We sell equipment from a catalogue to schools, university labs and small survey and film crews. They ask for a ready-built hexacopter camera drone that students can pack, fly and repair.

1. Volume: 600 a year.
2. Camera: carry the action camera we already stock, 59 mm wide, 41 mm high and 21 mm deep, fed with 5 V through a mini-USB port in its end. It goes in and out by hand. No part of the aircraft may show within 30° to either side of the camera's axis and 15° above or below it. Rotor shake must not show in the picture.
3. Payload: 0.3 kg besides the camera.
4. Endurance: 15 minutes of hover on one charge.
5. Reserve: full thrust at least 1.5 times the hover load on every rotor, with payload.
6. Size and mass: at most 900 mm across the turning propellers, and 3 kg ready to fly without payload.
7. Transport: comes apart by hand, without tools, into pieces no longer than 500 mm.
8. Foolproofing: no arm or propeller may be lockable where it would drive the air the wrong way.
9. Battery: 14.8 V, four cells, to suit our chargers. It is changed without tools, and one pull by hand cuts it off from everything.
10. Landing: on short grass, with everything except the landing gear at least 25 mm above the ground. It must not tip over on a 20° slope, and must take a level landing at three times its loaded weight.
11. Weather: flies outdoors in sun and light rain.

The designer's answer:

## What the rotors must lift

I set the design mass at 2.4 kg. With 0.3 kg of payload each rotor hovers at 2.7 × 9.81 / 6 = 4.4 N. The load cases are:

- full throttle, 9.3 N up at each motor;
- a level landing at three times the loaded weight, 79 N, or 40 N a skid.

Six rotors stand on a circle of 275 mm radius, so neighbours are also 275 mm apart. Propellers of 240 mm leave 35 mm between tips and span 790 mm. A 280 mm propeller with the same gap needs a 315 mm radius and spans 910 mm, which is too wide. A 203 mm one has 1.4 times less disc area, needs about 18% more hover power and falls short of 15 minutes.

## Keeping propellers out of the picture

| Choice | Taken | Alternative | Why it loses |
|---|---|---|---|
| Body | front and side arms spread from a point about 100 mm ahead of the rotor centre | centred, arms radial | the lowest blade tip in the picture's width drops from 21° to 15° above the axis, no margin |
| Arms | plug in, one knob each | folding | roots on a flank are 60 to 75 mm apart and pods 54 mm wide, so folded arms crowd each other, and the wires bend at every fold |
| Arm tube | 28 mm | 16 mm | the 5.2 × 15.6 mm power plug has a 16.4 mm diagonal and cannot enter a 14 mm bore |
| Camera | fixed, on soft mounts | motorised gimbal | adds mass and drives that the brief does not ask for |

The price of the forward body is balance. I estimate the centre of mass 22 mm ahead of the rotor centre, so the front rotors carry about a seventh more than the mean, 5.0 N.

## Arms that lock by hand

Each arm slides into a two-part cradle between two 2 mm plates. Two tongues turn the motor upright before the plug meets its socket, and an M4 knob draws the tube down to take up the 0.2 mm of play.

The rear arm is the longest. Its rotor stands 257.5 mm from the cradle's mouth, so 9.3 N gives 2.4 N m. On the 28/26 mm section (553 mm³) that is 4.3 MPa, and perhaps three times as much at the edge of the lock's hole. Phenolic laminate, good for roughly 100 MPa in bending, carries it easily, saws and routes cleanly, and does not screen the aerials.

Plugs and sockets of clockwise arms lie the other way up. In a cradle of the wrong spin the keyed noses meet, the arm stops short and the knob finds no thread. Turned upside down the arm would slip past them, but a steel pin in the cradle's roof then meets the uncut side of the tube.

The pin also tells front, side and rear arms apart. It stands in the middle of the roof or 7 mm to one side or the other, and only the right tube is slotted there; any other stops 9 mm short. Without the pin a front arm would go home in a side cradle of its own spin, where its blades strike those of the front rotor, 221 mm away. Each tube should have its place painted on, to save trying; the model does not show that yet.

Propellers are handed too: anticlockwise spigots have two flats, clockwise ones three. A three-flat spigot is 6.1 mm across and the two-flat bore 5.45 mm at its mouth, so 0.65 mm stops a forced fit. The bore's flats must pass the M5 stud, so depth has to come from a thicker spigot: it measures 7 mm, and at 6 mm only 0.15 mm would be left.

## The drive

Each propeller sits directly on an outrunner of 800 rpm/V. Full throttle needs 0.14 N m at 8,600 rpm. The motor gives 0.012 N m/A × 12 A = 0.144 N m, so there is little to spare. Six motors draw 72 A at most, and the 8 Ah, 15C pack is rated for 120 A.

Torque runs from the magnets through steel ring, bell cap and three screws to the adapter, past the shaft. The shaft carries thrust, through a clip into the lower of two 684 bearings. A curved washer loads both bearings lightly.

The speed controller lies under its motor. Propeller wash enters round the bell and through louvres, and leaves by gills in the pod's rim.

## Soft mounts for camera and gyroscope

The camera in its holder weighs about 0.09 kg. Four hollow silicone balls give 3.6 N/mm along their axes and 1 N/mm across, so it rings at about 32 and 17 Hz. Hover is 5,900 rpm, or 98 Hz. The flight controller stands on four more of these balls, with a steel plate under it for mass.

## Legs that spare the plate

Each leg would bend the 2 mm plate. An aluminium beam joins left and right legs, so their moments meet in the beam. In the level landing the front strut takes 40 × 22/32 = 27 N. At its root, 64 mm inboard of the skid, the I-section has 152 mm³, which gives about 11 MPa, or 13 MPa if the aircraft weighs 2.7 kg without payload.

## Materials and processes at 600 a year

| Pieces | Material | Process and what it asks |
|---|---|---|
| Plates, tray | phenolic laminate | routed; rounded inner corners |
| Arm tubes, skids | phenolic laminate | sawn, drilled in a jig; arm tubes also slotted |
| Pods, cradles, liners, struts, propellers | PA6-GF30 | moulded; draft, even walls |
| Canopy, chin | ASA | moulded; parted at arm height so that both leave their moulds |
| Pack case, lid | ABS V0 | moulded |
| Camera holder, bracket | PA12 | powder-printed; no tool for latches and undercuts |
| Motor base, bell cap, knobs, posts | aluminium 6061-T6 | turned, some then milled |
| Propeller adapters | aluminium 7075-T6 | turned, milled |
| Leg beam | aluminium 6061-T6 | sawn, milled |
| Motor seat | aluminium 5052-H32 | laser-cut flat |
| Plate under the flight controller | stainless steel 304 | laser-cut, tumbled so that no burr cuts the soft mounts |
| Flux ring; shaft | steel S235; stainless 420 | turned and plated; turned, hardened and ground |

Bought in are wound stators, magnets, bearings, cells, receivers, compass, connectors, dampers, pins and screws.

## Wires, assembly and service

All arm wiring runs inside the tubes and pods. Each arm has its own 15 A fuse, and the camera has its own 5 V converter, so a camera fault cannot stop the flight controller. The compass sits in the right skid's nose, away from the motor currents. The balance plug hangs on a lead of only 40 mm, 42 mm above the ground; a long lead would let it down to 7 mm. To reach the charger, an extension lead has still to be added to the parts.

Arms are built on the bench. The frame builds up on the bottom plate: leg beam and tray posts from below, then power board, cradles with their pins and the top plate with its electronics from above. Chin, legs, camera mount, tray and canopy follow. Arms, pack and camera go on by hand, then the propellers, and the main plug last. A damaged arm is replaced by undoing its knob.

## Check against the brief

| Need | Verdict |
|---|---|
| 600 a year | the processes chosen suit it; tools and hours still to be costed |
| Camera fit, clear view | met; holder 59.3 mm wide inside for 59 mm, nearest blade tip 21° above the axis against 15° |
| No visible shake | to be tested |
| 0.3 kg payload, 1.5 reserve | payload lifted by calculation, reserve not yet shown; 9.3 / 5.0 = 1.86 at the front rotors, about 1.65 if the aircraft weighs 2.7 kg, but the 9.3 N leaves out no-load current and the sag of a low pack, so a thrust stand must show 1.5 × 5.6 = 8.4 N; the load is strapped under the tray and must be under 14 mm thick to keep the ground clearance, which the buyer must be asked about |
| 15 min hover | missed with payload; 0.8 × 118 Wh / 370 W = 15.4 min at 2.7 kg in the air, almost no margin; 3.0 kg takes about 433 W and gives 13 min |
| 900 mm, 3 kg | 900 mm met at 790 mm; 3 kg not shown until the first aircraft is weighed: 2.4 kg design mass, about 2.7 kg by adding up the pieces |
| Pieces under 500 mm | met; rear arm with its propeller in line, 417 mm |
| No wrong-way fit | arms met, a wrong one stops at least 5 mm short; propellers to be tried by force |
| 14.8 V, one pull | met; straps and one XT90 plug |
| 25 mm ground clearance | met; the power socket clears 29 mm, the balance plug 42 mm |
| 20° slope | met by estimate; 58 mm to the rear edge at 120 mm height gives 26° |
| Level landing | strut met by calculation, 13 MPa against about 100 MPa for damp nylon; whole gear to be drop-tested |
| Sun, light rain | sun open: the pack case's ABS ages in it and needs a UV-stabilised grade, and the heat under the canopy must be worked out; rain to be tested |

Weak spots to settle or watch:

- **Mass.** Adding up estimated piece weights gives nearer 2.7 kg. With payload, hover then falls to about 13 minutes. The first aircraft must be weighed, and the pack needs cells that hold more for their weight: 10 Ah in the present 680 g would give 0.8 × 148 Wh / 433 W = 16 min, but must be tried at 72 A. More of the same cells would all but use up the 3 kg and the thrust reserve.
- **Propeller hands.** The 0.65 mm that stops a forced fit is worked out from the sizes alone. Spigots and bores have still to be tried by force.
- **Corner landings.** The whole 79 N on one front skid tip puts 79 × 86/32 = 212 N on one strut, about 90 MPa. If the aircraft weighs 2.7 kg without payload, the 79 N become 88 N and the stress about 100 MPa. That is near the limit for damp nylon, so the struts must be made deeper from knee to root.
- **Knobs.** Eighteen turns each to take right out is slow.
- **Rain.** The pods are open to the wash and the bearings only shielded. Each pod has a drain, but its controller also needs a coat of varnish with the connectors masked, which is not specified yet.

The model that follows still has the 8 Ah pack. The better pack, the deeper struts and the trial of the spigots hold up its release, the spigots first, because they keep blades from hitting someone.

design.py (build123d, millimetres) builds the pieces and their assembly, and ends with product, the parts list, where each made piece names the folder of its shop programs. Its other words: bodies: what moves as one, the first standing still; joins: how the copies of a body hold; joints: a tree, each at 0 in the pose drawn; stops: copies that meet at the end of a range; cables: drawn only; order: each copy with the way it comes from, and how far; show: about six seconds of the product at work; in_place: wound, tied or threaded where it sits; yearly: how many are made in a year; spec: the ratings, loads, sizes and flows of such a product; drives: what moves each axis; tools: tool points with their payload; balances: it walks, flies, swims or balances; tolerances: datums, sizes and fits that matter, by piece. Part 1 of 3:

FILE: design.py
"""Hexacopter camera drone, 550 mm between opposite rotors. The nose points to -y; the aircraft's left is +x."""
import functools
import math
from bisect import bisect
from itertools import accumulate

from build123d import *


# Rotors and arms. Heights named _H count from the plane of the arms' axes.
ARM_Z, ROTOR_RADIUS = 146, 275
TUBE_D, TUBE_WALL = 28, 1
# bearing of the rotor and heading of the arm from +x; the lock's distance from the rotor's axis
ARM_KINDS = {"Front": (-60, -45, 136), "Side": (0, 21.5, 211), "Rear": (60, 76, 264)}
# name, kind, side, spin (1: anticlockwise from above), angle of the blades
ARMS = [("front left", "Front", 1, -1, -1), ("front right", "Front", -1, 1, -51), ("left", "Side", 1, 1, 70),
        ("right", "Side", -1, -1, -15), ("rear left", "Rear", 1, -1, 18), ("rear right", "Rear", -1, 1, 3)]
M2_CLEAR, M25_CLEAR, M3_CLEAR, M4_CLEAR, TAPPER_CLEAR, TAPPER_PILOT = 2.2, 2.7, 3.2, 4.2, 2.4, 1.8
DRAFT, EDGE, CUT_PLAY = 1.5, 0.3, 0.2  # CUT_PLAY widens laser-cut and printed holes
MAIN_LEAD_D, ARM_LEAD_D, THIN_LEAD_D, CORE_D = 3.8, 2.4, 1.6, 1

PLATE_T, CRADLE_H = 2, 17
DECK_H = CRADLE_H + PLATE_T
# half outline: x, y, corner radius
FRAME_OUTLINE = [(42, -153, 7), (52, -143, 7), (73, -110, 20), (89, -81, 8), (84, -63, 12), (94, -48, 10), (89, -2, 10), (56, 33, 8)]
BOTTOM_NOSE, TOP_NOSE = [(20, -160, 10)], [(15, -167, 5), (24, -156, 6)]
BOTTOM_WINDOWS = [(0, -54, 30, 44)]  # x, y, width, length
TOP_WINDOWS = [(0, -56, 40, 76)]
WINDOW_R = 5
CAMERA_LEAD_HOLE, COMPASS_LEAD_HOLE, COAX_HOLE, LEAD_HOLE_D = (0, -108), (-40, -46), (31, 6), 10
GROMMET_D, GROMMET_CONE_D, GROMMET_BORE, GROMMET_LIP, TIE_Y, TIE_W, TIE_T, TIE_HEAD = 13, 11.2, 5, 1.5, 24, 2.5, 1, 4.4
GUARD_Y, GUARD_T, GUARD_IN = (18, 38), 1, MAIN_LEAD_D + 0.1  # a sleeve keeps the supply leads off the plate's edge
PRESS_NUT_D, PRESS_NUT_SHANK, PRESS_NUT_T = 5.6, 4.26, 1.5  # broaching nut M3 for a 4.2 hole, drawn without its knurl

# Each arm plugs into a cradle between the plates, and its knob draws it down onto the cradle's floor. Lengths count outward from the lock.
ROOT_END, CRADLE_MOUTH, CRADLE_WALL, CRADLE_PLAY, CRADLE_LEAD_IN = -24, 6.5, 2, 0.2, 0.8
CRADLE_SCREW_X, CRADLE_SPAN, CRADLE_BOSS_D, CRADLE_SPIGOT_D, CRADLE_SPIGOT_L, CRADLE_RIB, CRADLE_PAD_D = -13, 36, 7.6, 5.2, 1.2, 2.2, 11
CRADLE_PIN_X, CRADLE_PIN_D, CRADLE_PIN_L = (-21, -9), 3.1, 1.5
# A steel key in the cradle's roof and a slot in the tube admit only the right kind of arm
ARM_KEY_X, ARM_KEY_D, ARM_KEY_L, ARM_KEY_SLOT = -16.5, 3, 8, 4
ARM_KEY_Y = {"Front": -7, "Side": 0, "Rear": 7}
LINER_D, LINER_END, LINER_WALL, LINER_WALL_X, LINER_RECESS_D, LINER_BOSS_D, TONGUE_Y, TONGUE_T, TONGUE_L = 25.9, 7, 2, -21.5, 18.6, 10, 10.9, 3, 9
DOCK_X, DOCK_COLLAR, DOCK_GAP, DOCK_PLAY = -22.8, 1.2, 2.2, 0.1  # where the arm's plug meets its socket
LOCK_INSERT_D, LOCK_INSERT_L, LOCK_INSERT_R, LOCK_STUD_L, LOCK_STUD_SET, LOCK_PITCH, LOCK_TURNS = 5, 6, 12.7, 20, 7.5, 0.7, 18  # M4
KNOB_D, KNOB_NECK_D, KNOB_NECK, KNOB_BAND, KNOB_DOME, KNOB_TAP = 16, 11, 4, 5, 7, 9

# Motor pod, along its arm from the rotor's axis: x, half width, depth, height, fullness
POD_ROWS = [(-77, 17, 17, 17, 2), (-58, 17, 17, 17, 2), (-42, 17, 17, 17, 2), (-30, 20, 18, 18, 2.1), (-16, 25, 20, 19, 2.2),
            (-2, 27, 21, 19, 2.3), (36, 26, 20.5, 18.5, 2.3)]
POD_NOSE, POD_POINT, POD_WALL, SLEEVE_END, TUBE_END = 30, 1.7, 2, -76, -38
LUG_X, LUG_Y, LUG_D, LUG_H, SLEEVE_GAP, NUT_POCKET, NUT_POCKET_AF = (-66, -43), 19, 8, 6, 0.4, 2.6, 5.1
BAND_D, BAND_W = 36, 6
POD_PIN_X, POD_PIN_D, POD_PIN_H, POD_PIN_HOLE, TUBE_PLAY, STOP_T, STOP_BORE = -55, 3.9, 2, 4.2, 0.6, 2, 25
BELL_HOLE_D, DRAIN_X, DRAIN_D, NOSE_SCREW_X, POD_BOSS_D, POD_WELL_D = 36, -8, 2, 26, 4.6, 4.8
# The propeller's wash enters round the bell and by the louvres, passes motor and controller, and leaves by the gills in the cap's rim
LOUVRE_X, LOUVRE, GILL_X, GILL_L, GILL_H = (-32, -27, -22), (3, 16), (-22, 1), 17, 4.5
SEAT_H, SEAT_T, SEAT_BOSS, SEAT_BOSS_D, SEAT_RELIEF, SEAT_EAR, SEAT_INSERT_D, SEAT_INSERT_L = -5, 2, (10, 17), 7, 8, 3.5, 3.5, 4
ESC_H, ESC_T, ESC_X, ESC_W, ESC_CORNER, ESC_HOLES = -12.2, 1.2, (-28, 22), 26, 5, [(-1, 9.5), (-16, -9.5)]
ESC_POWER_PADS, ESC_SIGNAL_PAD, ESC_PHASE_X = [(-24.5, 6), (-24.5, -6)], (-21.5, -10.5), 18.5  # the reservoir capacitor stands between the power pads
MR30, MR30_PLUG_L, MR30_PITCH = (5.2, 12, 8), 6, 3.5  # the motor's keyed plug

# Outrunner motor 2214, 800 rpm a volt, from the seat's upper face
BASE_D, BASE_T, BASE_SHOULDER_D, BASE_TUBE_D, BASE_BORE = 27, 4, 12.6, 11, 7
BASE_HOLES = [(8, 45), (9.5, 135), (8, 225), (9.5, 315)]  # the standard cross of M3 holes, 16 and 19 apart
SCALLOP_D, SCALLOP_AT = 8.4, 11.4
BEARING_D, BEARING_W, BEARING_RACE_D, BEARING_BOND, BEARING_BORE = 9, 4, 5.6, 0.02, 4  # 684, set in retaining compound
SHAFT_D, SHAFT_FIT = BEARING_BORE - 0.01, "js5"  # the shaft slides in the inner rings, so that the spring washer can load them
STATOR_D, STATOR_Z, STATOR_L, SLOTS, END_TURN = 22, 7, 14, 12, 1.7
STATOR_TOP = STATOR_Z + STATOR_L
BELL_D, RING_BORE, RING_Z = 28, 26, 5.5
POLES, AIR_GAP, MAGNET_ARC, BOND = 14, 0.3, 20, 0.04
CAP_GAP, CAP_NOSE_D, CAP_SPIGOT, CAP_FLANGE, HUB_D, HUB_L = 2.5, 8.4, 2, 1.2, 16, 4.5
COMB_BORE, COMB_L, COMB_ARC = 23.4, 1.2, 20.4  # the cap's skirt has a notch for each magnet
CAP_Z, COMB_Z = STATOR_TOP + CAP_GAP, STATOR_TOP - COMB_L
RING_TOP = CAP_Z + CAP_SPIGOT
CAP_TOP = RING_TOP + CAP_FLANGE
HUB_TOP = CAP_TOP + HUB_L
GRUB_Z = CAP_TOP + HUB_L / 2
VENTS, VENT_R, VENT_W, VENT_ARC = 6, 10, 3.2, 26
ADAPTER_SCREW_R, ADAPTER_SCREWS, CAP_TAP = 6, (60, 180, 300), 4.5
# The shaft is pressed through the cap until it bottoms in the adapter's pilot; the grub screw is a second lock
SHAFT_HOLE, PILOT_D, SHAFT_FOOT, SHAFT_PILOT, FLAT_DEPTH, FLAT_L = 3.97, 4.02, -1.9, 2.5, 0.4, 2.8
SHIM_T, CLIP_T, CLIP_GROOVE_D, CLIP_GROOVE_W = 0.3, 0.6, 3.2, 0.7  # DIN 6799 3.2
CLIP_SEAT = CLIP_GROOVE_W - CLIP_T - SHIM_T
SPRING_D, SPRING_T, SPRING_FREE, SPRING_FITTED = 8, 0.12, 1, 0.6  # a curved washer takes up the rotor's end play and loads both bearings with about 5 N
NOSE_Z = STATOR_TOP + SHIM_T + SPRING_FITTED
ADAPTER_FLANGE, STEM_D, SPIGOT_D, SPIGOT_FLAT, STUD_D, STUD_L, STUD_RELIEF, STUD_RELIEF_D = 2.5, 8, 7, 2.6, 5, 10, 1.6, 3.8
SPIGOT_FLATS = {1: 2, -1: 3}  # by spin, so that a propeller fits only the motors of its hand

# Bells and propellers are balanced before they are fitted; no step names it
# Propeller 240 x 135: radius, chord, blade angle, thickness
PROP_H, PROP_HUB_D, PROP_HUB_L, PROP_PLAY, PROP_SEAT_T, BLADE_LAND = 40, 14, 10, 0.25, 1, 0.8  # the play is at the bore's mouth
PROP_LIP_D, PROP_LIP_T = 5.3, 1  # passes the stud but not the spigot, so that the hub goes on only right way up
BLADE = [(4, 9, 4, 4), (10, 10, 10, 3.8), (17, 13, 17, 3.4), (25, 18, 22, 3), (34, 22.5, 23, 2.8), (44, 25.5, 22, 2.7), (54, 27, 20, 2.6), (65, 26.5, 17.5, 2.5),
         (76, 25, 15.3, 2.3), (87, 22.5, 13.5, 2.1), (97, 19.5, 12.2, 1.9), (106, 16, 11.2, 1.6), (114, 11.5, 10.4, 1.3), (120, 5, 10, 1)]
STEM_TOP = PROP_H - PROP_HUB_L / 2 - PROP_SEAT_T - SEAT_H - HUB_TOP
SPIGOT_TOP = STEM_TOP + PROP_SEAT_T + PROP_HUB_L - PROP_LIP_T - 0.5

# The nose is parted into canopy and chin so that both leave their moulds
# Canopy: y, half width, height, fullness
CANOPY_ROWS = [(-180, 46, 35, 2.6), (-140, 61, 43, 2.5), (-120, 76, 49, 2.3), (-98, 91, 52, 2.1), (-80, 97, 53, 2.1), (-60, 91, 53, 2.1),
               (-30, 70, 51, 2.2), (-4, 56, 47, 2.3), (33, 46, 43, 2.4)]
CANOPY_NOSE, CANOPY_TAIL, CANOPY_POINT, CANOPY_WALL, SKIRT_END, RIM_PLAY, NOTCH_PLAY = 22, 21, 1.7, 1.6, -62, 0.3, 0.6
CHIN_DEPTH, CHIN_BACK, CHIN_BOSS, CHIN_BOSS_D = 19, -160, (10, -163), 4.4  # bosses
CANOPY_POSTS, CANOPY_POST_D, CANOPY_POST_L, WELL_D, POST_TAP = [(41, -104), (36, -27)], 6, 21, 7, 6

# Landing gear
SKID_X, SKID_Y, SKID_D, SKID_WALL = 99, (-86, 36), 12, 1
CAP_D, CAP_L, CAP_END, CAP_GRIP = 14, 16, 1.5, 0.3
SKID_Z = CAP_D / 2
STRUT_Y, STRUT_T, STRUT_W, STRUT_WEB, STRUT_FLANGE = (-32, 0), 7, 7.4, 2.2, 2
STRUT_RISE, STRUT_R, STRUT_BEND, FOOT_W, FOOT_DROP, FOOT_PLAY = 19, 62, 45, 17, 4, 0.3
# Under the plate each strut turns in along the beam, where two spigoted eyes take its moment
ROOT_W, ROOT_R, ROOT_DROP, EYE_X, EYE_ANGLE, EYE_WALL, EYE_SPIGOT_D, EYE_SPIGOT_L = 13, 15, 7, 7, 30, 8, 6.9, 1.5
BEAM_L, BEAM_T, BEAM_WINDOW, BEAM_SCREW, BEAM_TAP, BEAM_RECESS_D, BEAM_RECESS = 76, 15, (64, 10, 4), (19.5, 8.5), 7, 7, 1.7
BEAM_W, BEAM_Y = STRUT_Y[1] - STRUT_Y[0] - STRUT_T, sum(STRUT_Y) / 2
# The compass lies in the right skid's nose, far from the motors' currents
COMPASS_D, COMPASS_Y, COMPASS_LEAD_D, SKID_HOLE_Y, SKID_HOLE_D = 9.9, (-84, -58), 2, -46, 3.2

# Tray and pack
PACK_W, PACK_T, PACK_Y, PACK_R, PAD_T, PAD_W, PAD_R = 89, 44, (-112, 56), 2, 2, 7, 2
# The cells lie in the case's tail, under the middle of the rotors; two pegs on its floor drop into the tray and hold it lengthwise
CELLS, CELLS_END, CELL_PAD, PACK_WALL, PACK_DRAFT, BULKHEAD_H, LID_LIP = (84, 102, 40), 53.8, (60, 80), 1.3, 1, 20, 1.2
PEG_AT, PEG_D, PEG_L, PEG_HOLE, PACK_NOTCHES, PACK_NOTCH_H = (24, -17), 6, 3.8, 6.3, [(-31, 15), (36, 7)], 5.8  # notches: x, width
HANGER_X, HANGER_Y, HANGER_D, HANGER_L = 49, (-68, 27), 5, 85
TRAY_H = -DECK_H - HANGER_L
TRAY_W, TRAY_Y, TRAY_EAR, TRAY_WINDOW, TRAY_WINDOW_Y, TRAY_R = 99, (-90, 56), 4.5, (69, 50), (-48, 14), 3
STRAP_Y, STRAP_W, STRAP_T = (-80, PEG_AT[1]), 10, 1.2
MAIN_PLUG_AT, XT90 = (10, 49), (20, 10.5, 21)  # mating face; length, thickness, width
MAIN_SCREW_X, MAIN_PITCH, MAIN_PLUG_L, MAIN_MOUTH, MAIN_INSERT = (20, 27), 11, 16, 7.5, 5
AERIAL_AT, AERIAL_HEADING, AERIAL_LEAN, AERIAL_L, AERIAL_D, AERIAL_BASE = (49.5, 50), -38, 56, 28, 5, 6
BALANCE_PLUG_AT = (34, 62, -98)

# Camera, upside down in its frame: width, depth, height
CAMERA, CAMERA_FACE_Y, CAMERA_H, LENS_AT, LENS_D, LENS_L, DISPLAY_AT, DISPLAY = (59, 21, 41), -156, -45, (-13, -5), 23, 6, (16, -2), (13, 16)
SHUTTER_AT, SHUTTER_D = (16, 10.5), 14
HOLDER_WALL, HOLDER_PLAY = 1.8, 0.15
CUSHION, CUSHION_X, FOAM_T, FOAM_FITTED = (24, 6), 12, 2, 1.4  # three press the camera onto floor and barbs
LATCH_W, LATCH_L, LATCH_BARB, LATCH_NOSE, LATCH_SLIT, LATCH_TAB, LATCH_FLARE = 12, 17, 0.8, 2.4, 1.2, 6, 30
HOLDER_DAMPER, BRACKET_W, BRACKET_SCREW, BRACKET_LUG, BRACKET_LUG_T, BRACKET_WINDOW = (21, 13), 55, (22, -113), 5, 3, (26, 30)
USB, USB_AT, USB_PLUG_L = (4.4, 8.2, 8.6), (10.5, -13), 10  # mini-USB, whose tongue is 3 x 6.8, in the end beside the lens

# Boards and receivers
BOARD_T, BOARD_PATTERN, SPACER_L, SPACER_D = 1.6, 45, 4, 6  # 45 mm square mounting standard
POWER_Y, POWER_W, POWER_SPAN = -65, 62, (-30, 56)
POWER_H = -CRADLE_H + SPACER_L
ARM_SOCKETS = {"Front": (9.5, -81, 90), "Side": (20.5, -65, 90), "Rear": (14, -50, 180)}  # x, y, heading of the leads
XT30, XT30_PLUG_L, XT30_PITCH, XT30_HOLE, MAIN_HOLE = (5.2, 15.6, 7.5), 7, 5, 1.8, 3.2
MAIN_PADS, POWER_LINK_AT, CAMERA_SOCKET_AT = [(14, -15), (-14, -15)], (-6, -25), (0, -90)
FLIGHT_Y, FLIGHT_W, DAMPER_AT = -55, 53, (31, 14)
DAMPER_D, DAMPER_L, DAMPER_WALL, DAMPER_NECK_D, DAMPER_LIP_D, DAMPER_LIP = 12, 8, 1, 6, 8, 1.2  # hollow balls, each 0.9 N/mm along and 0.25 across
FLIGHT_PLATE_H = DECK_H + DAMPER_L
FLIGHT_H = FLIGHT_PLATE_H + PLATE_T + SPACER_L
FLIGHT_LINK_AT, RADIO_SOCKET_AT, STATUS_SOCKET_AT, GPS_SOCKET_AT, COMPASS_SOCKET_AT = (-6, -33), (11, -33), (4.4, -40.4), (6, -77), (-7, -77)
SOCKET_TURNS = dict.fromkeys((CAMERA_SOCKET_AT, GPS_SOCKET_AT, COMPASS_SOCKET_AT), 180)  # at the boards' front edges pin 1 lies toward +x
GH_PITCH, GH_DEPTH, GH_SOCKET_L, GH_PLUG_L = 1.25, 4.2, 4.2, 3  # JST GH
PLUG_GRIP = 0.04
GPS, GPS_Y, RADIO, RADIO_Y, TAPE, TAPE_T = (28, 28, 9), -114, (40, 22, 8), 2, 20, 1
STATUS, STATUS_Y = (26, 20, 8), 22  # lamp, buzzer and USB port, facing aft between the plates

UP = (Align.CENTER, Align.CENTER, Align.MIN)
DOWN = (Align.CENTER, Align.CENTER, Align.MAX)
SUB = Mode.SUBTRACT


def polar(r, angle):
    return r * math.cos(math.radians(angle)), r * math.sin(math.radians(angle))


def both_sides(*points):
    return [(side * x, y) for x, y in points for side in (1, -1)]


def arm_frame(kind, side=1):
    """On the rotor's axis in the arms' plane, with x outward along the arm."""
    bearing, heading = (angle if side > 0 else 180 - angle for angle in ARM_KINDS[kind][:2])
    return Pos(*polar(ROTOR_RADIUS, bearing)) * Rot(0, 0, heading)


def on_arm(kind, side, back, across=0):
    at = (arm_frame(kind, side) * Pos(-back, across)).position
    return at.X, at.Y


def square_pattern(y):
    return both_sides((BOARD_PATTERN / 2, y - BOARD_PATTERN / 2), (BOARD_PATTERN / 2, y + BOARD_PATTERN / 2))


def socket_place(kind, side):
    x, y, heading = ARM_SOCKETS[kind]
    return side * x, y, heading if side > 0 else 180 - heading


def socket_pin(arm, across, along):
    """A pin of an arm's socket, on the power board."""
    x, y, heading = socket_place(*ARMS[arm][1:3])
    at = (Pos(x, y - POWER_Y) * Rot(0, 0, heading) * Pos(across, along)).position
    return at.X, at.Y


def strut_path():
    """The strut's knee and the centre of its root's bend, from the skid's axis: x outward, y up."""
    knee = (polar(STRUT_R, STRUT_BEND)[0] - STRUT_R, STRUT_RISE + polar(STRUT_R, STRUT_BEND)[1])
    level, (out, up) = ARM_Z - DECK_H - ROOT_DROP - ROOT_R - SKID_Z, polar(ROOT_R, STRUT_BEND)
    return knee, (knee[0] - (level + up - knee[1]) * math.tan(math.radians(STRUT_BEND)) - out, level)


def strut_eyes():
    (x, y), (out, up) = strut_path()[1], polar(ROOT_R, 90 - EYE_ANGLE)
    return [(EYE_X - SKID_X, y + ROOT_R), (x + out, y + up)]


def cradle_points(x, across=0):
    return [on_arm(kind, side, ARM_KINDS[kind][2] - x, across) for _, kind, side, *_ in ARMS]


CRADLE_BORE, CRADLE_BACK = TUBE_D + CRADLE_PLAY, ROOT_END - CRADLE_WALL - 0.1
CRADLE_BOSSES = [(CRADLE_SCREW_X, way * CRADLE_SPAN / 2) for way in (1, -1)]
LOCK_HOLES = cradle_points(0)
CRADLE_HOLES = [at for boss in CRADLE_BOSSES for at in cradle_points(*boss)]
CRADLE_PIN_HOLES = [at for x in CRADLE_PIN_X for at in cradle_points(x)]
HANGER_HOLES = both_sides(*((HANGER_X, y) for y in HANGER_Y))
BEAM_HOLES = both_sides((BEAM_SCREW[0], BEAM_Y - BEAM_SCREW[1]), (BEAM_SCREW[0], BEAM_Y + BEAM_SCREW[1]))
BEAM_H = -DECK_H - BEAM_T / 2
STRUT_SCREWS = [(side * (SKID_X + x), SKID_Z + y - ARM_Z - BEAM_H) for side in (1, -1) for x, y in strut_eyes()]  # x and z on the beam
DAMPER_HOLES = both_sides((DAMPER_AT[0], FLIGHT_Y - DAMPER_AT[1]), (DAMPER_AT[0], FLIGHT_Y + DAMPER_AT[1]))
SEAT_HOLES = both_sides(SEAT_BOSS, (SEAT_BOSS[0], -SEAT_BOSS[1]))
CAMERA_PORT = Location(Plane((-CAMERA[0] / 2, *USB_AT), (0, 0, 1), (-1, 0, 0)))
HOLDER_BACK = CAMERA[1] + FOAM_FITTED
HOLDER_DAMPERS = both_sides(HOLDER_DAMPER, (HOLDER_DAMPER[0], -HOLDER_DAMPER[1]))
LUGS = [(x, way * LUG_Y) for x in LUG_X for way in (1, -1)]


# Lofted bodies

def section(x, half, high, n, sink, slope):
    """Half a superellipse across X, standing on z = -sink; its flanks lean in by the draft."""
    rise_to, lean = high + sink, min(slope * high, 0.6 * half)
    turns = [k * math.pi / 400 for k in range(401)]
    rise = [abs(math.sin(t)) ** (2 / n) if 0 < k < 400 else 0 for k, t in enumerate(turns)]
    fine = [Vector(x, (half - lean * r) * math.copysign(abs(math.cos(t)) ** (2 / n), math.cos(t)), rise_to * r - sink) for t, r in zip(turns, rise)]
    run = [0, *accumulate((b - a).length for a, b in zip(fine, fine[1:]))]
    spots = [(bisect(run, s := run[-1] * k / 12) - 1, s) for k in range(1, 12)]
    points = [fine[0], *(fine[i] + (fine[i + 1] - fine[i]) * ((s - run[i]) / (run[i + 1] - run[i])) for i, s in spots), fine[-1]]
    ways = [Vector(0, -lean, way * rise_to).normalized() * (run[-1] / 12) for way in (1, -1)]
    return Wire([Edge.make_spline(points, ways, parameters=list(range(13)), scale=False), Edge.make_line(fine[-1], fine[0])])


def evenly(rows, count=36):
    """Rows at even steps on curves through the given ones that never overshoot them."""
    steps = [math.hypot(b[0] - a[0], max(abs(b[1] - a[1]), abs(b[2] - a[2]))) for a, b in zip(rows, rows[1:])]
    rates = [[(v - u) / h for u, v in zip(a, b)] for a, b, h in zip(rows, rows[1:], steps)]
    slopes = [rates[0], *([2 * p * q / (p + q) if p * q > 0 else 0 for p, q in zip(a, b)] for a, b in zip(rates, rates[1:])), rates[-1]]
    out = []
    for i in range(count):
        s, k = i * sum(steps) / (count - 1), 0
        while k < len(steps) - 1 and s > steps[k]:
            s, k = s - steps[k], k + 1
        t, h = s / steps[k], steps[k]
        out.append([(1 + 2 * t) * (1 - t) ** 2 * a + t * (1 - t) ** 2 * h * p + t * t * (3 - 2 * t) * b + t * t * (t - 1) * h * q
                    for a, b, p, q in zip(rows[k], rows[k + 1], slopes[k], slopes[k + 1])])
    return out


def half_body(rows, start=0, end=0, wall=0, at=Plane.XY, point=2):
    """A smooth solid above z = 0 through rows (x, half width, height, fullness), domed over start and end, the more pointed the further
    point is under 2. With wall: the room inside."""
    stations = [rows[0][0] + start, *(row[0] for row in rows[1:-1]), rows[-1][0] - end]
    inner = []
    for k, (x, row) in enumerate(zip(stations, rows)):
        a, b = max(k - 1, 0), min(k + 1, len(rows) - 1)
        inner.append((x, *(row[i] - wall * math.hypot(1, (rows[b][i] - rows[a][i]) / (stations[b] - stations[a])) for i in (1, 2)), row[3]))

    def dome(row, depth):
        return [(row[0] + depth * (1 - f ** point) ** (1 / point), row[1] * f, row[2] * f, row[3]) for f in (0.08, 0.2, 0.3, 0.4, 0.5, 0.6, 0.7, 0.8, 0.88)]

    rows = evenly((dome(inner[0], wall - start) if start else []) + inner + (dome(inner[-1], end - wall)[::-1] if end else []))
    near = [(rows[max(k - 1, 0)], rows[min(k + 1, len(rows) - 1)]) for k in range(len(rows))]
    steep = [min(math.hypot(1, (b[1] - a[1]) / (b[0] - a[0])), 4) for a, b in near]
    return Solid.make_loft([at * section(*row, 0.5 * bool(wall), math.tan(math.radians(DRAFT)) * s) for row, s in zip(rows, steep)])


# Features that several pieces share

def peg(points, d, z0, z1, draft=0.0, mode=Mode.ADD):
    """Round bosses or holes, d across at z0, narrowing by the draft toward z1."""
    far = d / 2 - abs(z1 - z0) * math.tan(math.radians(draft))
    with Locations(*(Location((x, y, z0), (0 if z1 > z0 else 180, 0, 0)) for x, y in points)):
        if draft:
            Cone(d / 2, far, abs(z1 - z0), align=UP, mode=mode)
        else:
            Cylinder(d / 2, abs(z1 - z0), align=UP, mode=mode)


def slab(x0, x1, y0, y1, z0, z1, draft=0.0, mode=Mode.ADD):
    """A block whose sides lean in by the draft from z0 toward z1."""
    foot = Face(Wire.make_polygon([(x0, y0, z0), (x1, y0, z0), (x1, y1, z0), (x0, y1, z0)]))
    extrude(foot, abs(z1 - z0), dir=(0, 0, math.copysign(1, z1 - z0)), taper=draft, mode=mode)


def rod_x(d, x0, x1, z=0, mode=Mode.ADD):
    with Locations(((x0 + x1) / 2, 0, z)):
        Cylinder(d / 2, abs(x1 - x0), rotation=(0, 90, 0), mode=mode)


def turned(*profile):
    """Revolves the closed outline (radius, z) about Z."""
    revolve(Face(Wire.make_polygon([(r, 0, z) for r, z in profile])), Axis.Z)


def rounded_outline(corners):
    """A face through corners (x, y, radius)."""
    points, arcs = [Vector(x, y) for x, y, _ in corners], []
    for k, (corner, (_, _, radius)) in enumerate(zip(points, corners)):
        back, on = (points[k - 1] - corner).normalized(), (points[(k + 1) % len(points)] - corner).normalized()
        half = math.acos(back.dot(on)) / 2
        run, sag = radius / math.tan(half), radius / math.sin(half) - radius
        arcs.append((corner + back * run, corner + (back + on).normalized() * sag, corner + on * run))
    with BuildSketch() as outline:
        with BuildLine():
            for before, arc in zip([arcs[-1], *arcs], arcs):
                Line(before[2], arc[0])
                ThreePointArc(*arc)
        make_face()
    return outline.sketch


def mirrored(corners):
    return [*corners, *((-x, y, r) for x, y, r in reversed(corners))]


def windows(spots, thickness, radius=WINDOW_R):
    for x, y, width, length in spots:
        with BuildSketch() as window:
            with Locations((x, y)):
                RectangleRounded(width, length, radius)
        extrude(window.sketch, thickness, mode=SUB)


# Centre frame

def make_bottom_plate():
    with BuildPart() as plate:
        extrude(rounded_outline(mirrored(BOTTOM_NOSE + FRAME_OUTLINE)), PLATE_T, dir=(0, 0, 1))
        windows(BOTTOM_WINDOWS, PLATE_T)
        peg(LOCK_HOLES + CRADLE_HOLES + both_sides(BRACKET_SCREW) + square_pattern(POWER_Y), M4_CLEAR, 0, PLATE_T, mode=SUB)
        peg(CRADLE_PIN_HOLES + BEAM_HOLES + both_sides((GUARD_IN + GUARD_T + TIE_T / 2, TIE_Y)), M3_CLEAR, 0, PLATE_T, mode=SUB)
        peg(HANGER_HOLES, M25_CLEAR, 0, PLATE_T, mode=SUB)
        peg([CAMERA_LEAD_HOLE, COMPASS_LEAD_HOLE], LEAD_HOLE_D, 0, PLATE_T, mode=SUB)
    return plate.part


def make_top_plate():
    with BuildPart() as plate:
        extrude(rounded_outline(mirrored(TOP_NOSE + FRAME_OUTLINE)), PLATE_T, dir=(0, 0, 1))
        windows(TOP_WINDOWS, PLATE_T)
        peg(CRADLE_HOLES + CRADLE_PIN_HOLES + both_sides(*CANOPY_POSTS), M3_CLEAR, 0, PLATE_T, mode=SUB)
        peg(DAMPER_HOLES, DAMPER_NECK_D, 0, PLATE_T, mode=SUB)
        peg(both_sides(CHIN_BOSS), TAPPER_CLEAR, 0, PLATE_T, mode=SUB)
        peg(both_sides(COAX_HOLE), LEAD_HOLE_D, 0, PLATE_T, mode=SUB)
    return plate.part


def make_controller_plate():
    half, (x, y), ear = FLIGHT_W / 2 + 1, DAMPER_AT, 6
    with BuildPart() as plate:
        extrude(rounded_outline(mirrored([(half, -half, 4), (x + ear, -y - 4, 5), (x + ear, y + 4, 5), (half, half, 4)])), PLATE_T, dir=(0, 0, 1))
        windows([(0, 0, 40, 34)], PLATE_T)
        peg(square_pattern(0), M3_CLEAR + CUT_PLAY, 0, PLATE_T, mode=SUB)
        peg(both_sides((x, y), (x, -y)), DAMPER_NECK_D, 0, PLATE_T, mode=SUB)
    return plate.part


def arm_tube(kind):
    lock = ARM_KINDS[kind][2]
    with BuildPart() as tube:
        rod_x(TUBE_D, ROOT_END - lock, TUBE_END - TUBE_PLAY)
        rod_x(TUBE_D - 2 * TUBE_WALL, ROOT_END - lock, TUBE_END, mode=SUB)
        peg([(-lock, 0)], M4_CLEAR, -TUBE_D, 0, mode=SUB)
        with BuildSketch():
            with Locations((ARM_KEY_X - lock - TUBE_D / 2, ARM_KEY_Y[kind])):
                SlotCenterToCenter(TUBE_D, ARM_KEY_SLOT)
        extrude(amount=TUBE_D, mode=SUB)
        peg([(POD_PIN_X, 0)], POD_PIN_HOLE, -TUBE_D, TUBE_D, mode=SUB)
    return tube.part


def make_front_arm():
    return arm_tube("Front")


def make_side_arm():
    return arm_tube("Side")


def make_rear_arm():
    return arm_tube("Rear")


# Cradle and liner lie with their split faces on z = 0

def cradle_outside():
    rib = CRADLE_RIB / 2
    with BuildPart() as outside:
        rod_x(CRADLE_BORE + 2 * CRADLE_WALL, CRADLE_BACK - 1, CRADLE_MOUTH + 1)
        slab(CRADLE_BACK - 1, CRADLE_MOUTH + 1, -CRADLE_RIB, CRADLE_RIB, CRADLE_H - 3, CRADLE_H, DRAFT)
        slab(CRADLE_BACK, CRADLE_MOUTH, -TUBE_D, TUBE_D, 0, CRADLE_H, 0.6, Mode.INTERSECT)
        peg([(0, 0)], CRADLE_PAD_D, CRADLE_H - 6, CRADLE_H, DRAFT)
        peg([(ARM_KEY_X, y) for y in ARM_KEY_Y.values()], ARM_KEY_D + 3, CRADLE_H - 6, CRADLE_H, DRAFT)
        peg(CRADLE_BOSSES, CRADLE_BOSS_D, 0, CRADLE_H, 1)
        slab(CRADLE_SCREW_X - rib - 0.3, CRADLE_SCREW_X + rib + 0.3, -CRADLE_SPAN / 2, CRADLE_SPAN / 2, 0, CRADLE_H, 1)
        peg([(x, 0) for x in CRADLE_PIN_X], CRADLE_PIN_D, CRADLE_H, CRADLE_H + CRADLE_PIN_L, 8)
    return outside.part


def cradle_room():
    r, dock, slot = CRADLE_BORE / 2, XT30[0] / 2 + 2 * DOCK_PLAY, TONGUE_T / 2 + DOCK_PLAY
    with BuildPart() as room:
        with BuildSketch():
            Polygon((CRADLE_BACK, 0), (CRADLE_MOUTH + 0.2, 0), (CRADLE_MOUTH + 0.2, r + CRADLE_LEAD_IN), (CRADLE_MOUTH - 2, r), (CRADLE_BACK, r), align=None)
        revolve(axis=Axis.X)
        slab(ROOT_END - 0.16, CRADLE_MOUTH + 2, -TUBE_D, TUBE_D, -1, CRADLE_H, 0.6, Mode.INTERSECT)
        slab(CRADLE_BACK - 1, ROOT_END + 1, -dock, dock, -1, XT30[1] / 2 + DOCK_PLAY, 0.6)
        for y in (TONGUE_Y, -TONGUE_Y):
            slab(CRADLE_BACK - 1, ROOT_END + 1, y - slot, y + slot, -1, TONGUE_T + CRADLE_PLAY / 2, 0.6)
        peg([(0, 0)], M4_CLEAR + 0.2, r - 2, CRADLE_H + 1, 0.5)
        peg([(ARM_KEY_X, y) for y in ARM_KEY_Y.values()], ARM_KEY_D, r - 5, CRADLE_H + 1)
        peg(CRADLE_BOSSES, M3_CLEAR + 0.3, -1, CRADLE_H + 1, 0.5)
        peg(CRADLE_BOSSES[1:], CRADLE_SPIGOT_D + 0.2, -1, CRADLE_SPIGOT_L + 0.2, 1)
    return room.part


def cradle_spigot():
    """It enters the other half's recess."""
    with BuildPart() as spigot:
        peg(CRADLE_BOSSES[:1], CRADLE_SPIGOT_D, 0, -CRADLE_SPIGOT_L, 2)
        peg(CRADLE_BOSSES[:1], M3_CLEAR + 0.3, -CRADLE_SPIGOT_L, 0, 0.5, SUB)
    return spigot.part


def make_cradle_half():
    with BuildPart() as half:
        add(cradle_outside())
        add(cradle_room(), mode=SUB)
        add(cradle_spigot())
    return half.part


def liner_outside():
    """The two tongues find the cradle's slots, and turn the motor upright, before the plug meets its socket."""
    tip, half = ROOT_END - TONGUE_L, TONGUE_T / 2
    with BuildPart() as outside:
        rod_x(LINER_D, ROOT_END - 1, LINER_END + 1)
        slab(ROOT_END, LINER_END, -TUBE_D, TUBE_D, 0, TUBE_D / 2, 0.6, Mode.INTERSECT)
        for y in (TONGUE_Y, -TONGUE_Y):
            loft([Face(Wire.make_polygon([(x, y - half + less, 0), (x, y + half - less, 0), (x, y + half - less - 0.05, high), (x, y - half + less + 0.05, high)]))
                  for x, less, high in ((ROOT_END + 1, 0, TONGUE_T), (tip + 2.5, 0, TONGUE_T), (tip, 0.7, TONGUE_T / 2))], ruled=True)
    return outside.part


def liner_room():
    plug_half, floor = XT30[0] / 2 + DOCK_PLAY, LOCK_INSERT_R - LOCK_INSERT_L
    with BuildPart() as recess:
        rod_x(LINER_RECESS_D, ROOT_END - 1, LINER_WALL_X + 1)
        slab(ROOT_END - 2, LINER_WALL_X, -TUBE_D, TUBE_D, -1, TUBE_D / 2, 0.6, Mode.INTERSECT)
    with BuildPart() as room:
        rod_x(LINER_D - 2 * LINER_WALL, LINER_WALL_X, LINER_END + 1)
        slab(LINER_WALL_X + LINER_WALL - 0.1, LINER_END + 2, -TUBE_D, TUBE_D, -1, TUBE_D / 2, 0.6, Mode.INTERSECT)
        peg([(0, 0)], LINER_BOSS_D, floor, TUBE_D / 2, -DRAFT, SUB)
        add(recess.part)
        slab(LINER_WALL_X - 1, LINER_WALL_X + LINER_WALL + 1, -plug_half, plug_half, -1, XT30[1] / 2, 0.6)
        peg([(0, 0)], LOCK_INSERT_D, floor - 1, TUBE_D / 2)
    return room.part


def make_root_liner():
    with BuildPart() as liner:
        add(liner_outside())
        add(liner_room(), mode=SUB)
    return liner.part


def make_lock_knob():
    r, shoulder, crown = KNOB_D / 2, KNOB_NECK + KNOB_BAND, KNOB_NECK + KNOB_BAND + KNOB_DOME
    with BuildPart() as knob:
        with BuildSketch(Plane.XZ):
            with BuildLine():
                Polyline((0, crown), (0, 0), (KNOB_NECK_D / 2, 0), (KNOB_NECK_D / 2, KNOB_NECK - 2), (r, KNOB_NECK + 1), (r, shoulder))
                RadiusArc((r, shoulder), (r - KNOB_DOME, crown), -KNOB_DOME)
                Line((r - KNOB_DOME, crown), (0, crown))
            make_face()
        revolve(axis=Axis.Z)
        peg([(0, 0)], 4, 0, KNOB_TAP, mode=SUB)
        peg([(0, 0)], 3.3, 0, KNOB_TAP + 2, mode=SUB)
    return knob.part


def tapped_post(d, length, thread, core):
    r = d / 2
    with BuildPart() as post:
        turned((0, 0), (r - EDGE, 0), (r, EDGE), (r, length - EDGE), (r - EDGE, length), (0, length))
        for face, way in ((0, 1), (length, -1)):
            peg([(0, 0)], thread, face, face + way * POST_TAP, mode=SUB)
            peg([(0, 0)], core, face, face + way * (POST_TAP + 1.5), mode=SUB)
    return post.part


def make_canopy_post():
    return tapped_post(CANOPY_POST_D, CANOPY_POST_L, 3, 2.5)


def make_hanger_post():
    return tapped_post(HANGER_D, HANGER_L, 2.5, 2.05)


# Motor pods: each half lies with its joint face on z = 0

def pod_body(cap, wall=0):
    return half_body([(x, half, high if cap else deep, n) for x, half, deep, high, n in POD_ROWS], end=POD_NOSE, wall=wall, point=POD_POINT)


@functools.cache
def pod_outside(cap):
    with BuildPart() as outside:
        add(pod_body(cap))
        slab(SLEEVE_END - 10, SLEEVE_END - 0.1, -30, 30, 25, -1, DRAFT, SUB)
        with BuildSketch():
            with Locations(*((x, BAND_D / 2 - 1) for x in LUG_X)):
                Trapezoid(BAND_W + 1, 2, 60)
        revolve(axis=Axis.X, revolution_arc=180)
        peg(LUGS, LUG_D, 0, LUG_H if cap else LUG_H + NUT_POCKET, DRAFT)
        if cap:
            peg(LUGS, POD_WELL_D, LUG_H, 20, -DRAFT, SUB)
            peg([(NOSE_SCREW_X, 0)], POD_WELL_D, POD_WALL, 20, -DRAFT, SUB)
        else:
            with BuildSketch(Plane.XY.offset(LUG_H)):
                with Locations(*LUGS):
                    RegularPolygon(NUT_POCKET_AF / 2, 6, major_radius=False)
            extrude(amount=NUT_POCKET, mode=SUB)
    return outside.part


@functools.cache
def pod_room(cap):
    nose, seat = [(NOSE_SCREW_X, 0)], SEAT_T - SEAT_H
    with BuildPart() as bore:
        rod_x(TUBE_D, SLEEVE_END - 4, TUBE_END + 1)
        slab(SLEEVE_END - 3, TUBE_END + 0.4, -20, 20, -1, 15, DRAFT, Mode.INTERSECT)
        peg([(POD_PIN_X, 0)], POD_PIN_D, TUBE_D / 2 - POD_PIN_H, TUBE_D, -DRAFT, SUB)
    with BuildPart() as room:
        add(pod_body(cap, POD_WALL))
        slab(SLEEVE_END - 10, TUBE_END + STOP_T, -30, 30, -2, 25, -DRAFT, SUB)
        add(bore.part)
        rod_x(STOP_BORE, TUBE_END - 1, TUBE_END + STOP_T + 2)
        slab(SLEEVE_END - 2, TUBE_END - 0.5, -24, 24, -1, SLEEVE_GAP / 2)
        peg(LUGS, M25_CLEAR + 0.1, -1, LUG_H + 0.5, 0.5)
        if cap:
            peg(nose, POD_WELL_D + 3.2, 0, 20, -DRAFT, SUB)
            peg(nose, TAPPER_CLEAR, -1, POD_WALL + 0.5)
            peg([(0, 0)], BELL_HOLE_D + 0.4, 8, 24, DRAFT)
            with BuildSketch(Plane.XY.offset(8)):
                with Locations(*((x, 0) for x in LOUVRE_X)):
                    RectangleRounded(*LOUVRE, 1)
            extrude(amount=14, taper=DRAFT)
            for x in GILL_X:
                slab(x, x + GILL_L, -29, 29, -1, GILL_H, 10)
        else:
            peg(nose, POD_BOSS_D, 0, 20, -1, SUB)
            peg(nose, TAPPER_PILOT, -1, 8)
            peg(SEAT_HOLES, SEAT_BOSS_D, seat, 22, -1, SUB)
            peg(SEAT_HOLES, SEAT_INSERT_D, seat - 1, seat + SEAT_INSERT_L + 1)
            board = [(x, -y) for x, y in ESC_HOLES]
            peg(board, POD_BOSS_D, -ESC_H, 22, -1, SUB)
            peg(board, TAPPER_PILOT, -ESC_H - 1, -ESC_H + 5.8)
            peg([(DRAIN_X, 0)], DRAIN_D, 16, 23, 1)
    return room.part


def make_pod_cap():
    with BuildPart() as cap:
        add(pod_outside(True))
        add(pod_room(True), mode=SUB)
    return cap.part


def make_pod_bowl():
    with BuildPart() as bowl:
        add(pod_outside(False))
        add(pod_room(False), mode=SUB)
    return bowl.part


# Motors

def make_motor_seat():
    x, y = SEAT_BOSS[0] + SEAT_EAR, SEAT_BOSS[1] + SEAT_EAR
    with BuildPart() as seat:
        with BuildSketch():
            RectangleRounded(2 * x, 2 * y, SEAT_EAR)
            with Locations((0, y - 6), (0, 6 - y)):
                SlotOverall(10, 4, mode=SUB)
        extrude(amount=SEAT_T)
        peg([(0, 0)], SEAT_RELIEF, 0, SEAT_T, mode=SUB)
        peg([polar(*hole) for hole in BASE_HOLES], M3_CLEAR + CUT_PLAY, 0, SEAT_T, mode=SUB)
        peg(SEAT_HOLES, M25_CLEAR + CUT_PLAY, 0, SEAT_T, mode=SUB)
    return seat.part


def base_outline():
    """Radius and height round the base, from the foot's outer edge to the lower bearing's mouth."""
    r, tube, seat, bore = BASE_D / 2, BASE_TUBE_D / 2 - BOND / 2, (BEARING_D + BEARING_BOND) / 2, BASE_BORE / 2
    outside = [(r - EDGE, 0), (r, EDGE), (r, BASE_T), (BASE_SHOULDER_D / 2, BASE_T), (BASE_SHOULDER_D / 2, STATOR_Z), (tube, STATOR_Z), (tube, STATOR_TOP - EDGE), (tube - EDGE, STATOR_TOP)]
    inside = [(seat + EDGE, STATOR_TOP), (seat, STATOR_TOP - EDGE), (seat, STATOR_TOP - BEARING_W), (bore, STATOR_TOP - BEARING_W), (bore, BEARING_W), (seat, BEARING_W), (seat, EDGE), (seat + EDGE, 0)]
    return outside, inside


def make_motor_base():
    outside, inside = base_outline()
    with BuildPart() as base:
        turned(*outside, *inside)
        with BuildSketch():
            with PolarLocations(SCALLOP_AT + 5, 4):
                SlotCenterToCenter(10, SCALLOP_D)
        extrude(amount=BASE_T, mode=SUB)
        peg([polar(*hole) for hole in BASE_HOLES], 3, 0, BASE_T, mode=SUB)
    return base.part


def stator_section():
    r, yoke = STATOR_D / 2, BASE_TUBE_D / 2 + 1.3
    with BuildSketch() as iron:
        Circle(r)
        Circle(r - 0.8, mode=SUB)
        with PolarLocations(r, SLOTS, 180 / SLOTS):
            Rectangle(3, 1.2, mode=SUB)
        with PolarLocations((r + yoke) / 2 - 0.4, SLOTS):
            Rectangle(r - yoke, 1.6)
        Circle(yoke)
        Circle(BASE_TUBE_D / 2, mode=SUB)
    return iron.sketch


def make_stator_core():
    with BuildPart() as core:
        extrude(stator_section(), STATOR_L)
    return core.part


def make_stator_winding():
    with BuildPart() as winding:
        with BuildSketch(Plane.XY.offset(-END_TURN + 0.4)):
            with PolarLocations(0, SLOTS):
                Polygon((7, -1.7), (9.8, -2.3), (9.8, 2.3), (7, 1.7), align=None)
        extrude(amount=STATOR_L + 2 * END_TURN - 0.4)
        turned((7.4, -END_TURN), (9.2, -END_TURN), (9.2, -0.6), (7.4, -0.6))
        extrude(stator_section(), STATOR_L, mode=SUB)
    return winding.part


def make_flux_ring():
    r, bore, length = BELL_D / 2, RING_BORE / 2, RING_TOP - RING_Z
    with BuildPart() as ring:
        turned((bore, 0), (r, 0), (r, length), (bore + EDGE, length), (bore, length - EDGE))
    return ring.part


def make_magnet():
    with BuildPart() as magnet:
        with BuildSketch():
            Circle(RING_BORE / 2 - BOND / 2)
            Circle(STATOR_D / 2 + AIR_GAP, mode=SUB)
            Polygon((0, 0), polar(BELL_D, -MAGNET_ARC / 2), polar(BELL_D, MAGNET_ARC / 2), align=None, mode=Mode.INTERSECT)
        extrude(amount=STATOR_L)
    return magnet.part


def cap_outline():
    """Radius and height up the cap's outside: the side in the ring, and the hub's side."""
    r, spigot, hub = BELL_D / 2, (RING_BORE - BOND) / 2, HUB_D / 2
    below = [(spigot - EDGE, COMB_Z), (spigot, COMB_Z + EDGE), (spigot, RING_TOP), (r, RING_TOP)]
    above = [(r, CAP_TOP - 0.6), (r - 0.6, CAP_TOP), (hub, CAP_TOP), (hub, HUB_TOP - EDGE), (hub - EDGE, HUB_TOP)]
    return below, above


def make_bell_cap():
    below, above = cap_outline()
    screws = [polar(ADAPTER_SCREW_R, angle) for angle in ADAPTER_SCREWS]
    with BuildPart() as cap:
        turned((SHAFT_HOLE / 2, NOSE_Z), (CAP_NOSE_D / 2, NOSE_Z), (CAP_NOSE_D / 2, CAP_Z), (COMB_BORE / 2, CAP_Z), (COMB_BORE / 2, COMB_Z), *below, *above, (SHAFT_HOLE / 2, HUB_TOP))
        with BuildSketch(Plane.XY.offset(COMB_Z)):
            with PolarLocations(0, POLES):
                Polygon(*(polar(r, way * COMB_ARC / 2) for r, way in ((VENT_R, -1), (BELL_D / 2, -1), (BELL_D / 2, 1), (VENT_R, 1))), align=None)
        extrude(amount=COMB_L, mode=SUB)
        with BuildSketch(Plane.XY.offset(CAP_Z)):
            with PolarLocations(0, VENTS, 180 / VENTS):
                SlotArc(Edge.make_circle(VENT_R, start_angle=-VENT_ARC / 2, end_angle=VENT_ARC / 2), VENT_W)
        extrude(amount=CAP_TOP - CAP_Z, mode=SUB)
        peg(screws, 2, HUB_TOP, HUB_TOP - CAP_TAP, mode=SUB)
        peg(screws, 1.6, HUB_TOP, CAP_Z, mode=SUB)
        rod_x(2.5, 0, HUB_D / 2, GRUB_Z, SUB)
    return cap.part


def make_motor_shaft():
    r, top, groove = SHAFT_D / 2, HUB_TOP + SHAFT_PILOT, CLIP_SEAT
    with BuildPart() as shaft:
        turned((0, SHAFT_FOOT), (r - EDGE, SHAFT_FOOT), (r, SHAFT_FOOT + EDGE), (r, groove - CLIP_GROOVE_W), (CLIP_GROOVE_D / 2, groove - CLIP_GROOVE_W),
               (CLIP_GROOVE_D / 2, groove), (r, groove), (r, top - EDGE), (r - EDGE, top), (0, top))
        slab(SHAFT_D / 2 - FLAT_DEPTH, SHAFT_D, -SHAFT_D, SHAFT_D, GRUB_Z - FLAT_L / 2, GRUB_Z + FLAT_L / 2, mode=SUB)
    return shaft.part


def adapter_outline():
    stud, top = STUD_D / 2, SPIGOT_TOP + STUD_L
    return [(HUB_D / 2, 0), (HUB_D / 2, ADAPTER_FLANGE), (STEM_D / 2, ADAPTER_FLANGE), (STEM_D / 2, STEM_TOP), (SPIGOT_D / 2, STEM_TOP), (SPIGOT_D / 2, SPIGOT_TOP - EDGE),
            (SPIGOT_D / 2 - EDGE, SPIGOT_TOP), (STUD_RELIEF_D / 2, SPIGOT_TOP), (STUD_RELIEF_D / 2, SPIGOT_TOP + STUD_RELIEF), (stud, SPIGOT_TOP + STUD_RELIEF),
            (stud, top - 0.6), (stud - 0.6, top)]


def propeller_adapter(spin):
    with BuildPart() as adapter:
        turned((0, 0), *adapter_outline(), (0, SPIGOT_TOP + STUD_L))
        peg([(0, 0)], PILOT_D, 0, SHAFT_PILOT, mode=SUB)
        peg([polar(ADAPTER_SCREW_R, angle) for angle in ADAPTER_SCREWS], M2_CLEAR, 0, ADAPTER_FLANGE, mode=SUB)
        with BuildSketch(Plane.XY.offset(STEM_TOP)):
            with PolarLocations(SPIGOT_FLAT + 1, SPIGOT_FLATS[spin], 90):
                Rectangle(2, SPIGOT_D)
        extrude(amount=SPIGOT_TOP - STEM_TOP, mode=SUB)
    return adapter.part


def make_propeller_adapter_ccw():
    return propeller_adapter(1)


def make_propeller_adapter_cw():
    return propeller_adapter(-1)


def blade_section(radius, chord, angle, thickness, spin):
    """A flat-bottomed aerofoil whose leading edge is the higher one."""
    across, rise = polar(chord, angle)
    lead = 0.45

    def at(s, lift):
        return Vector(radius, spin * across * (lead - s), rise * (lead - s) + lift)

    back = [at(s, BLADE_LAND / 2 + (thickness - BLADE_LAND) * bulge) for s, bulge in ((0, 0), (0.1, 0.62), (0.3, 1), (0.55, 0.85), (0.8, 0.43), (1, 0))]
    face = [back[-1], at(1, -BLADE_LAND / 2), at(0, -BLADE_LAND / 2), back[0]]
    return Wire([Edge.make_spline(back, parameters=[0, 0.1, 0.3, 0.55, 0.8, 1]), *(Edge.make_line(a, b) for a, b in zip(face, face[1:]))])


def propeller_bore(spin):
    with BuildPart() as bore:
        with BuildSketch(Plane.XY.offset(-PROP_HUB_L / 2)):
            Circle((SPIGOT_D + PROP_PLAY) / 2)
            with PolarLocations(SPIGOT_FLAT + PROP_PLAY / 2 + 1, SPIGOT_FLATS[spin], 90):
                Rectangle(2, SPIGOT_D, mode=SUB)
        extrude(amount=PROP_HUB_L - PROP_LIP_T, taper=0.6)
        peg([(0, 0)], PROP_LIP_D, 0, PROP_HUB_L / 2)
    return bore.part

def propeller(spin):
    blade = Solid.make_loft([blade_section(*row, spin) for row in BLADE])
    with BuildPart() as prop:
        peg([(0, 0)], PROP_HUB_D, 0, PROP_HUB_L / 2, DRAFT)
        peg([(0, 0)], PROP_HUB_D, 0, -PROP_HUB_L / 2, DRAFT)
        with PolarLocations(0, 2):
            add(blade)
        add(propeller_bore(spin), mode=SUB)
    return prop.part


def make_propeller_ccw():
    return propeller(1)


def make_propeller_cw():
    return propeller(-1)


# Canopy and chin: their joint lies on z = 0

LENGTHWISE = Plane((0, 0, 0), (0, 1, 0), (0, 0, 1))


def arm_notches(kind, mode=Mode.ADD):
    lock = ARM_KINDS[kind][2]
    with Locations(*(arm_frame(kind, side) * Pos(12 - lock, 0) for side in (1, -1))):
        Cylinder(TUBE_D / 2 + NOTCH_PLAY, 44, rotation=(0, 90, 0), mode=mode)


@functools.cache
def canopy_outside():
    with BuildPart() as outside:
        add(half_body(CANOPY_ROWS, CANOPY_NOSE, CANOPY_TAIL, at=LENGTHWISE, point=CANOPY_POINT))
        peg(both_sides(*CANOPY_POSTS), WELL_D, DECK_H + CANOPY_POST_L + CANOPY_WALL, 60, -3, SUB)
    return outside.part


@functools.cache
def canopy_room():
    posts, seat, rim, lock = both_sides(*CANOPY_POSTS), DECK_H + CANOPY_POST_L, DECK_H + RIM_PLAY, ARM_KINDS["Side"][2]
    with BuildPart() as room:
        add(half_body(CANOPY_ROWS, CANOPY_NOSE, CANOPY_TAIL, CANOPY_WALL, LENGTHWISE, CANOPY_POINT))
        peg(posts, WELL_D + 2 * CANOPY_WALL, seat, 60, -3, SUB)
        peg(posts, M3_CLEAR + 0.2, seat - 1, seat + CANOPY_WALL + 0.5)
        slab(-104, 104, SKIRT_END, 40, -1, rim, 3)
        arm_notches("Front")
        arm_notches("Side")
        for side in (1, -1):  # behind each side arm the skirt sweeps up to the deck
            ramp = [(arm_frame("Side", side) * Pos(-lock - 8, side * y, z)).position for y, z in ((-8, -1), (26, -1), (25, rim), (7, rim), (-7, 12))]
            extrude(Face(Wire.make_polygon(ramp)), 38, dir=(arm_frame("Side", side).x_axis.direction))
    return room.part


def make_canopy():
    with BuildPart() as canopy:
        add(canopy_outside())
        add(canopy_room(), mode=SUB)
    return canopy.part


def chin_body(wall=0):
    return half_body([(y, half, CHIN_DEPTH + 3 * k, 2.4) for k, (y, half, *_) in enumerate(CANOPY_ROWS[:3])], CANOPY_NOSE, wall=wall, at=LENGTHWISE, point=CANOPY_POINT)


@functools.cache
def chin_outside():
    """The chin lies upside down, its bosses toward -z."""
    with BuildPart() as outside:
        add(chin_body())
        slab(-100, 100, CHIN_BACK - 0.7, -100, 26, -1, DRAFT, SUB)
    return outside.part


@functools.cache
def chin_room():
    with BuildPart() as room:
        add(chin_body(CANOPY_WALL))
        slab(-100, 100, CHIN_BACK - CANOPY_WALL, -100, -2, 26, -DRAFT, SUB)
        arm_notches("Front")
    return room.part


def chin_bosses():
    with BuildPart() as bosses:
        peg(both_sides(CHIN_BOSS), CHIN_BOSS_D, -CRADLE_H, CHIN_DEPTH + 1, -0.5)
        peg(both_sides(CHIN_BOSS), TAPPER_PILOT + 0.05, -CRADLE_H, 9 - CRADLE_H, 0.5, SUB)
    return bosses.part


def make_chin():
    with BuildPart() as limit:
        add(chin_body(CANOPY_WALL / 2))
        slab(-30, 30, CHIN_BACK - 10, CHIN_BACK, -CRADLE_H, 1)
    with BuildPart() as chin:
        add(chin_outside())
        add(chin_room(), mode=SUB)
        add(chin_bosses() & limit.part)
    return chin.part


# Landing gear

def strut_band(less, foot, short, z):
    """The strut's outline at level z, so much less on each side, from the height foot to so far short of the inner eye; above the knee it flares."""
    centre, (end, top), sides = strut_path()[1], strut_eyes()[0], []
    for way in (1, -1):
        r, root = way * (STRUT_W / 2 - less), way * (ROOT_W / 2 - less)
        shin = [Vector(-STRUT_R, STRUT_RISE, z) + Vector(*polar(STRUT_R + r, angle)) for angle in (0, STRUT_BEND / 2, STRUT_BEND)]
        bend = [Vector(*centre, z) + Vector(*polar(ROOT_R + root, angle)) for angle in (STRUT_BEND, (STRUT_BEND + 90) / 2, 90)]
        sides.append([Vector(r, foot, z), *shin, *bend, Vector(end + short, top + root, z)])
    edges = []
    for side, other in ((sides[0], sides[1][::-1]), (sides[1][::-1], sides[0])):
        edges += [Edge.make_line(*side[:2]), Edge.make_three_point_arc(*side[1:4]), Edge.make_line(*side[3:5]), Edge.make_three_point_arc(*side[4:7]),
                  Edge.make_line(*side[6:]), Edge.make_line(side[-1], other[0])]
    return Face(Wire(edges))


def strut_half():
    eyes, bore, high = strut_eyes(), (SKID_D + FOOT_PLAY) / 2, STRUT_T / 2
    lean, mouth = high * math.tan(math.radians(1)), bore - 0.8
    with BuildPart() as half:
        loft([strut_band(0, bore, 0, 0), strut_band(lean, bore, 0, high)], ruled=True)
        peg(eyes[:1], ROOT_W - 0.2, 0, high, 1)
        loft([rounded_outline(mirrored([(FOOT_W / 2 - less, less - FOOT_DROP, 1 - less), (FOOT_W / 2 - less, FOOT_W / 2 - less, 6 - less)])).moved(Pos(0, 0, z))
              for less, z in ((0, 0), (lean, high))], ruled=True)
        loft([strut_band(STRUT_FLANGE, bore + 3, EYE_WALL / 2, high), strut_band(STRUT_FLANGE + 2 * lean, bore + 3.1, EYE_WALL / 2 + 0.1, STRUT_WEB / 2)], ruled=True, mode=SUB)
        with BuildSketch():
            with Locations(eyes[1]):
                Rectangle(EYE_WALL, ROOT_W - STRUT_FLANGE, rotation=-EYE_ANGLE)
        extrude(amount=high, taper=2)
        peg(eyes, EYE_SPIGOT_D, high, high + EYE_SPIGOT_L, 1)
        peg([(0, 0)], 2 * bore, 0, high, -0.5, SUB)
        slab(-mouth, mouth, -2 * bore, 0, high, 0, 1, SUB)
        peg(eyes, M4_CLEAR, 0, high + EYE_SPIGOT_L, mode=SUB)
    return half.part


def strut_blank():
    with BuildPart() as blank:
        add(strut_half())
        mirror(about=Plane.XY)
    return blank.part


def make_leg_strut():
    with BuildPart() as strut:
        add(strut_blank())
        rod_x(M2_CLEAR, -FOOT_W, FOOT_W, mode=SUB)
    return strut.part


def make_leg_beam():
    """Ties the left leg to the right, so that the plate bears no moment from them."""
    top, tapped = BEAM_T / 2, [(x, y - BEAM_Y) for x, y in BEAM_HOLES]
    with BuildPart() as beam:
        Box(BEAM_L, BEAM_W, BEAM_T)
        with BuildSketch():
            RectangleRounded(*BEAM_WINDOW)
        extrude(amount=top, both=True, mode=SUB)
        for d, depth in ((3, BEAM_TAP), (2.5, BEAM_TAP + 2)):
            peg(tapped, d, top, top - depth, mode=SUB)
        with Locations(*(Location((x, way * BEAM_W / 2, z), (way * 90, 0, 0)) for x, z in STRUT_SCREWS for way in (1, -1))):
            Cylinder(BEAM_RECESS_D / 2, BEAM_RECESS, align=UP, mode=SUB)
            Cylinder(2, BEAM_W / 2, align=UP, mode=SUB)
    return beam.part


def make_skid():
    with BuildPart() as skid:
        rod_x(SKID_D, *SKID_Y)
        rod_x(SKID_D - 2 * SKID_WALL, *SKID_Y, mode=SUB)
        peg([(y, 0) for y in STRUT_Y], M2_CLEAR, -SKID_D, SKID_D, mode=SUB)
        with Locations(Location((SKID_HOLE_Y, 0, 0), (-90, 0, 0))):
            Cylinder(SKID_HOLE_D / 2, SKID_D, align=UP, mode=SUB)
    return skid.part
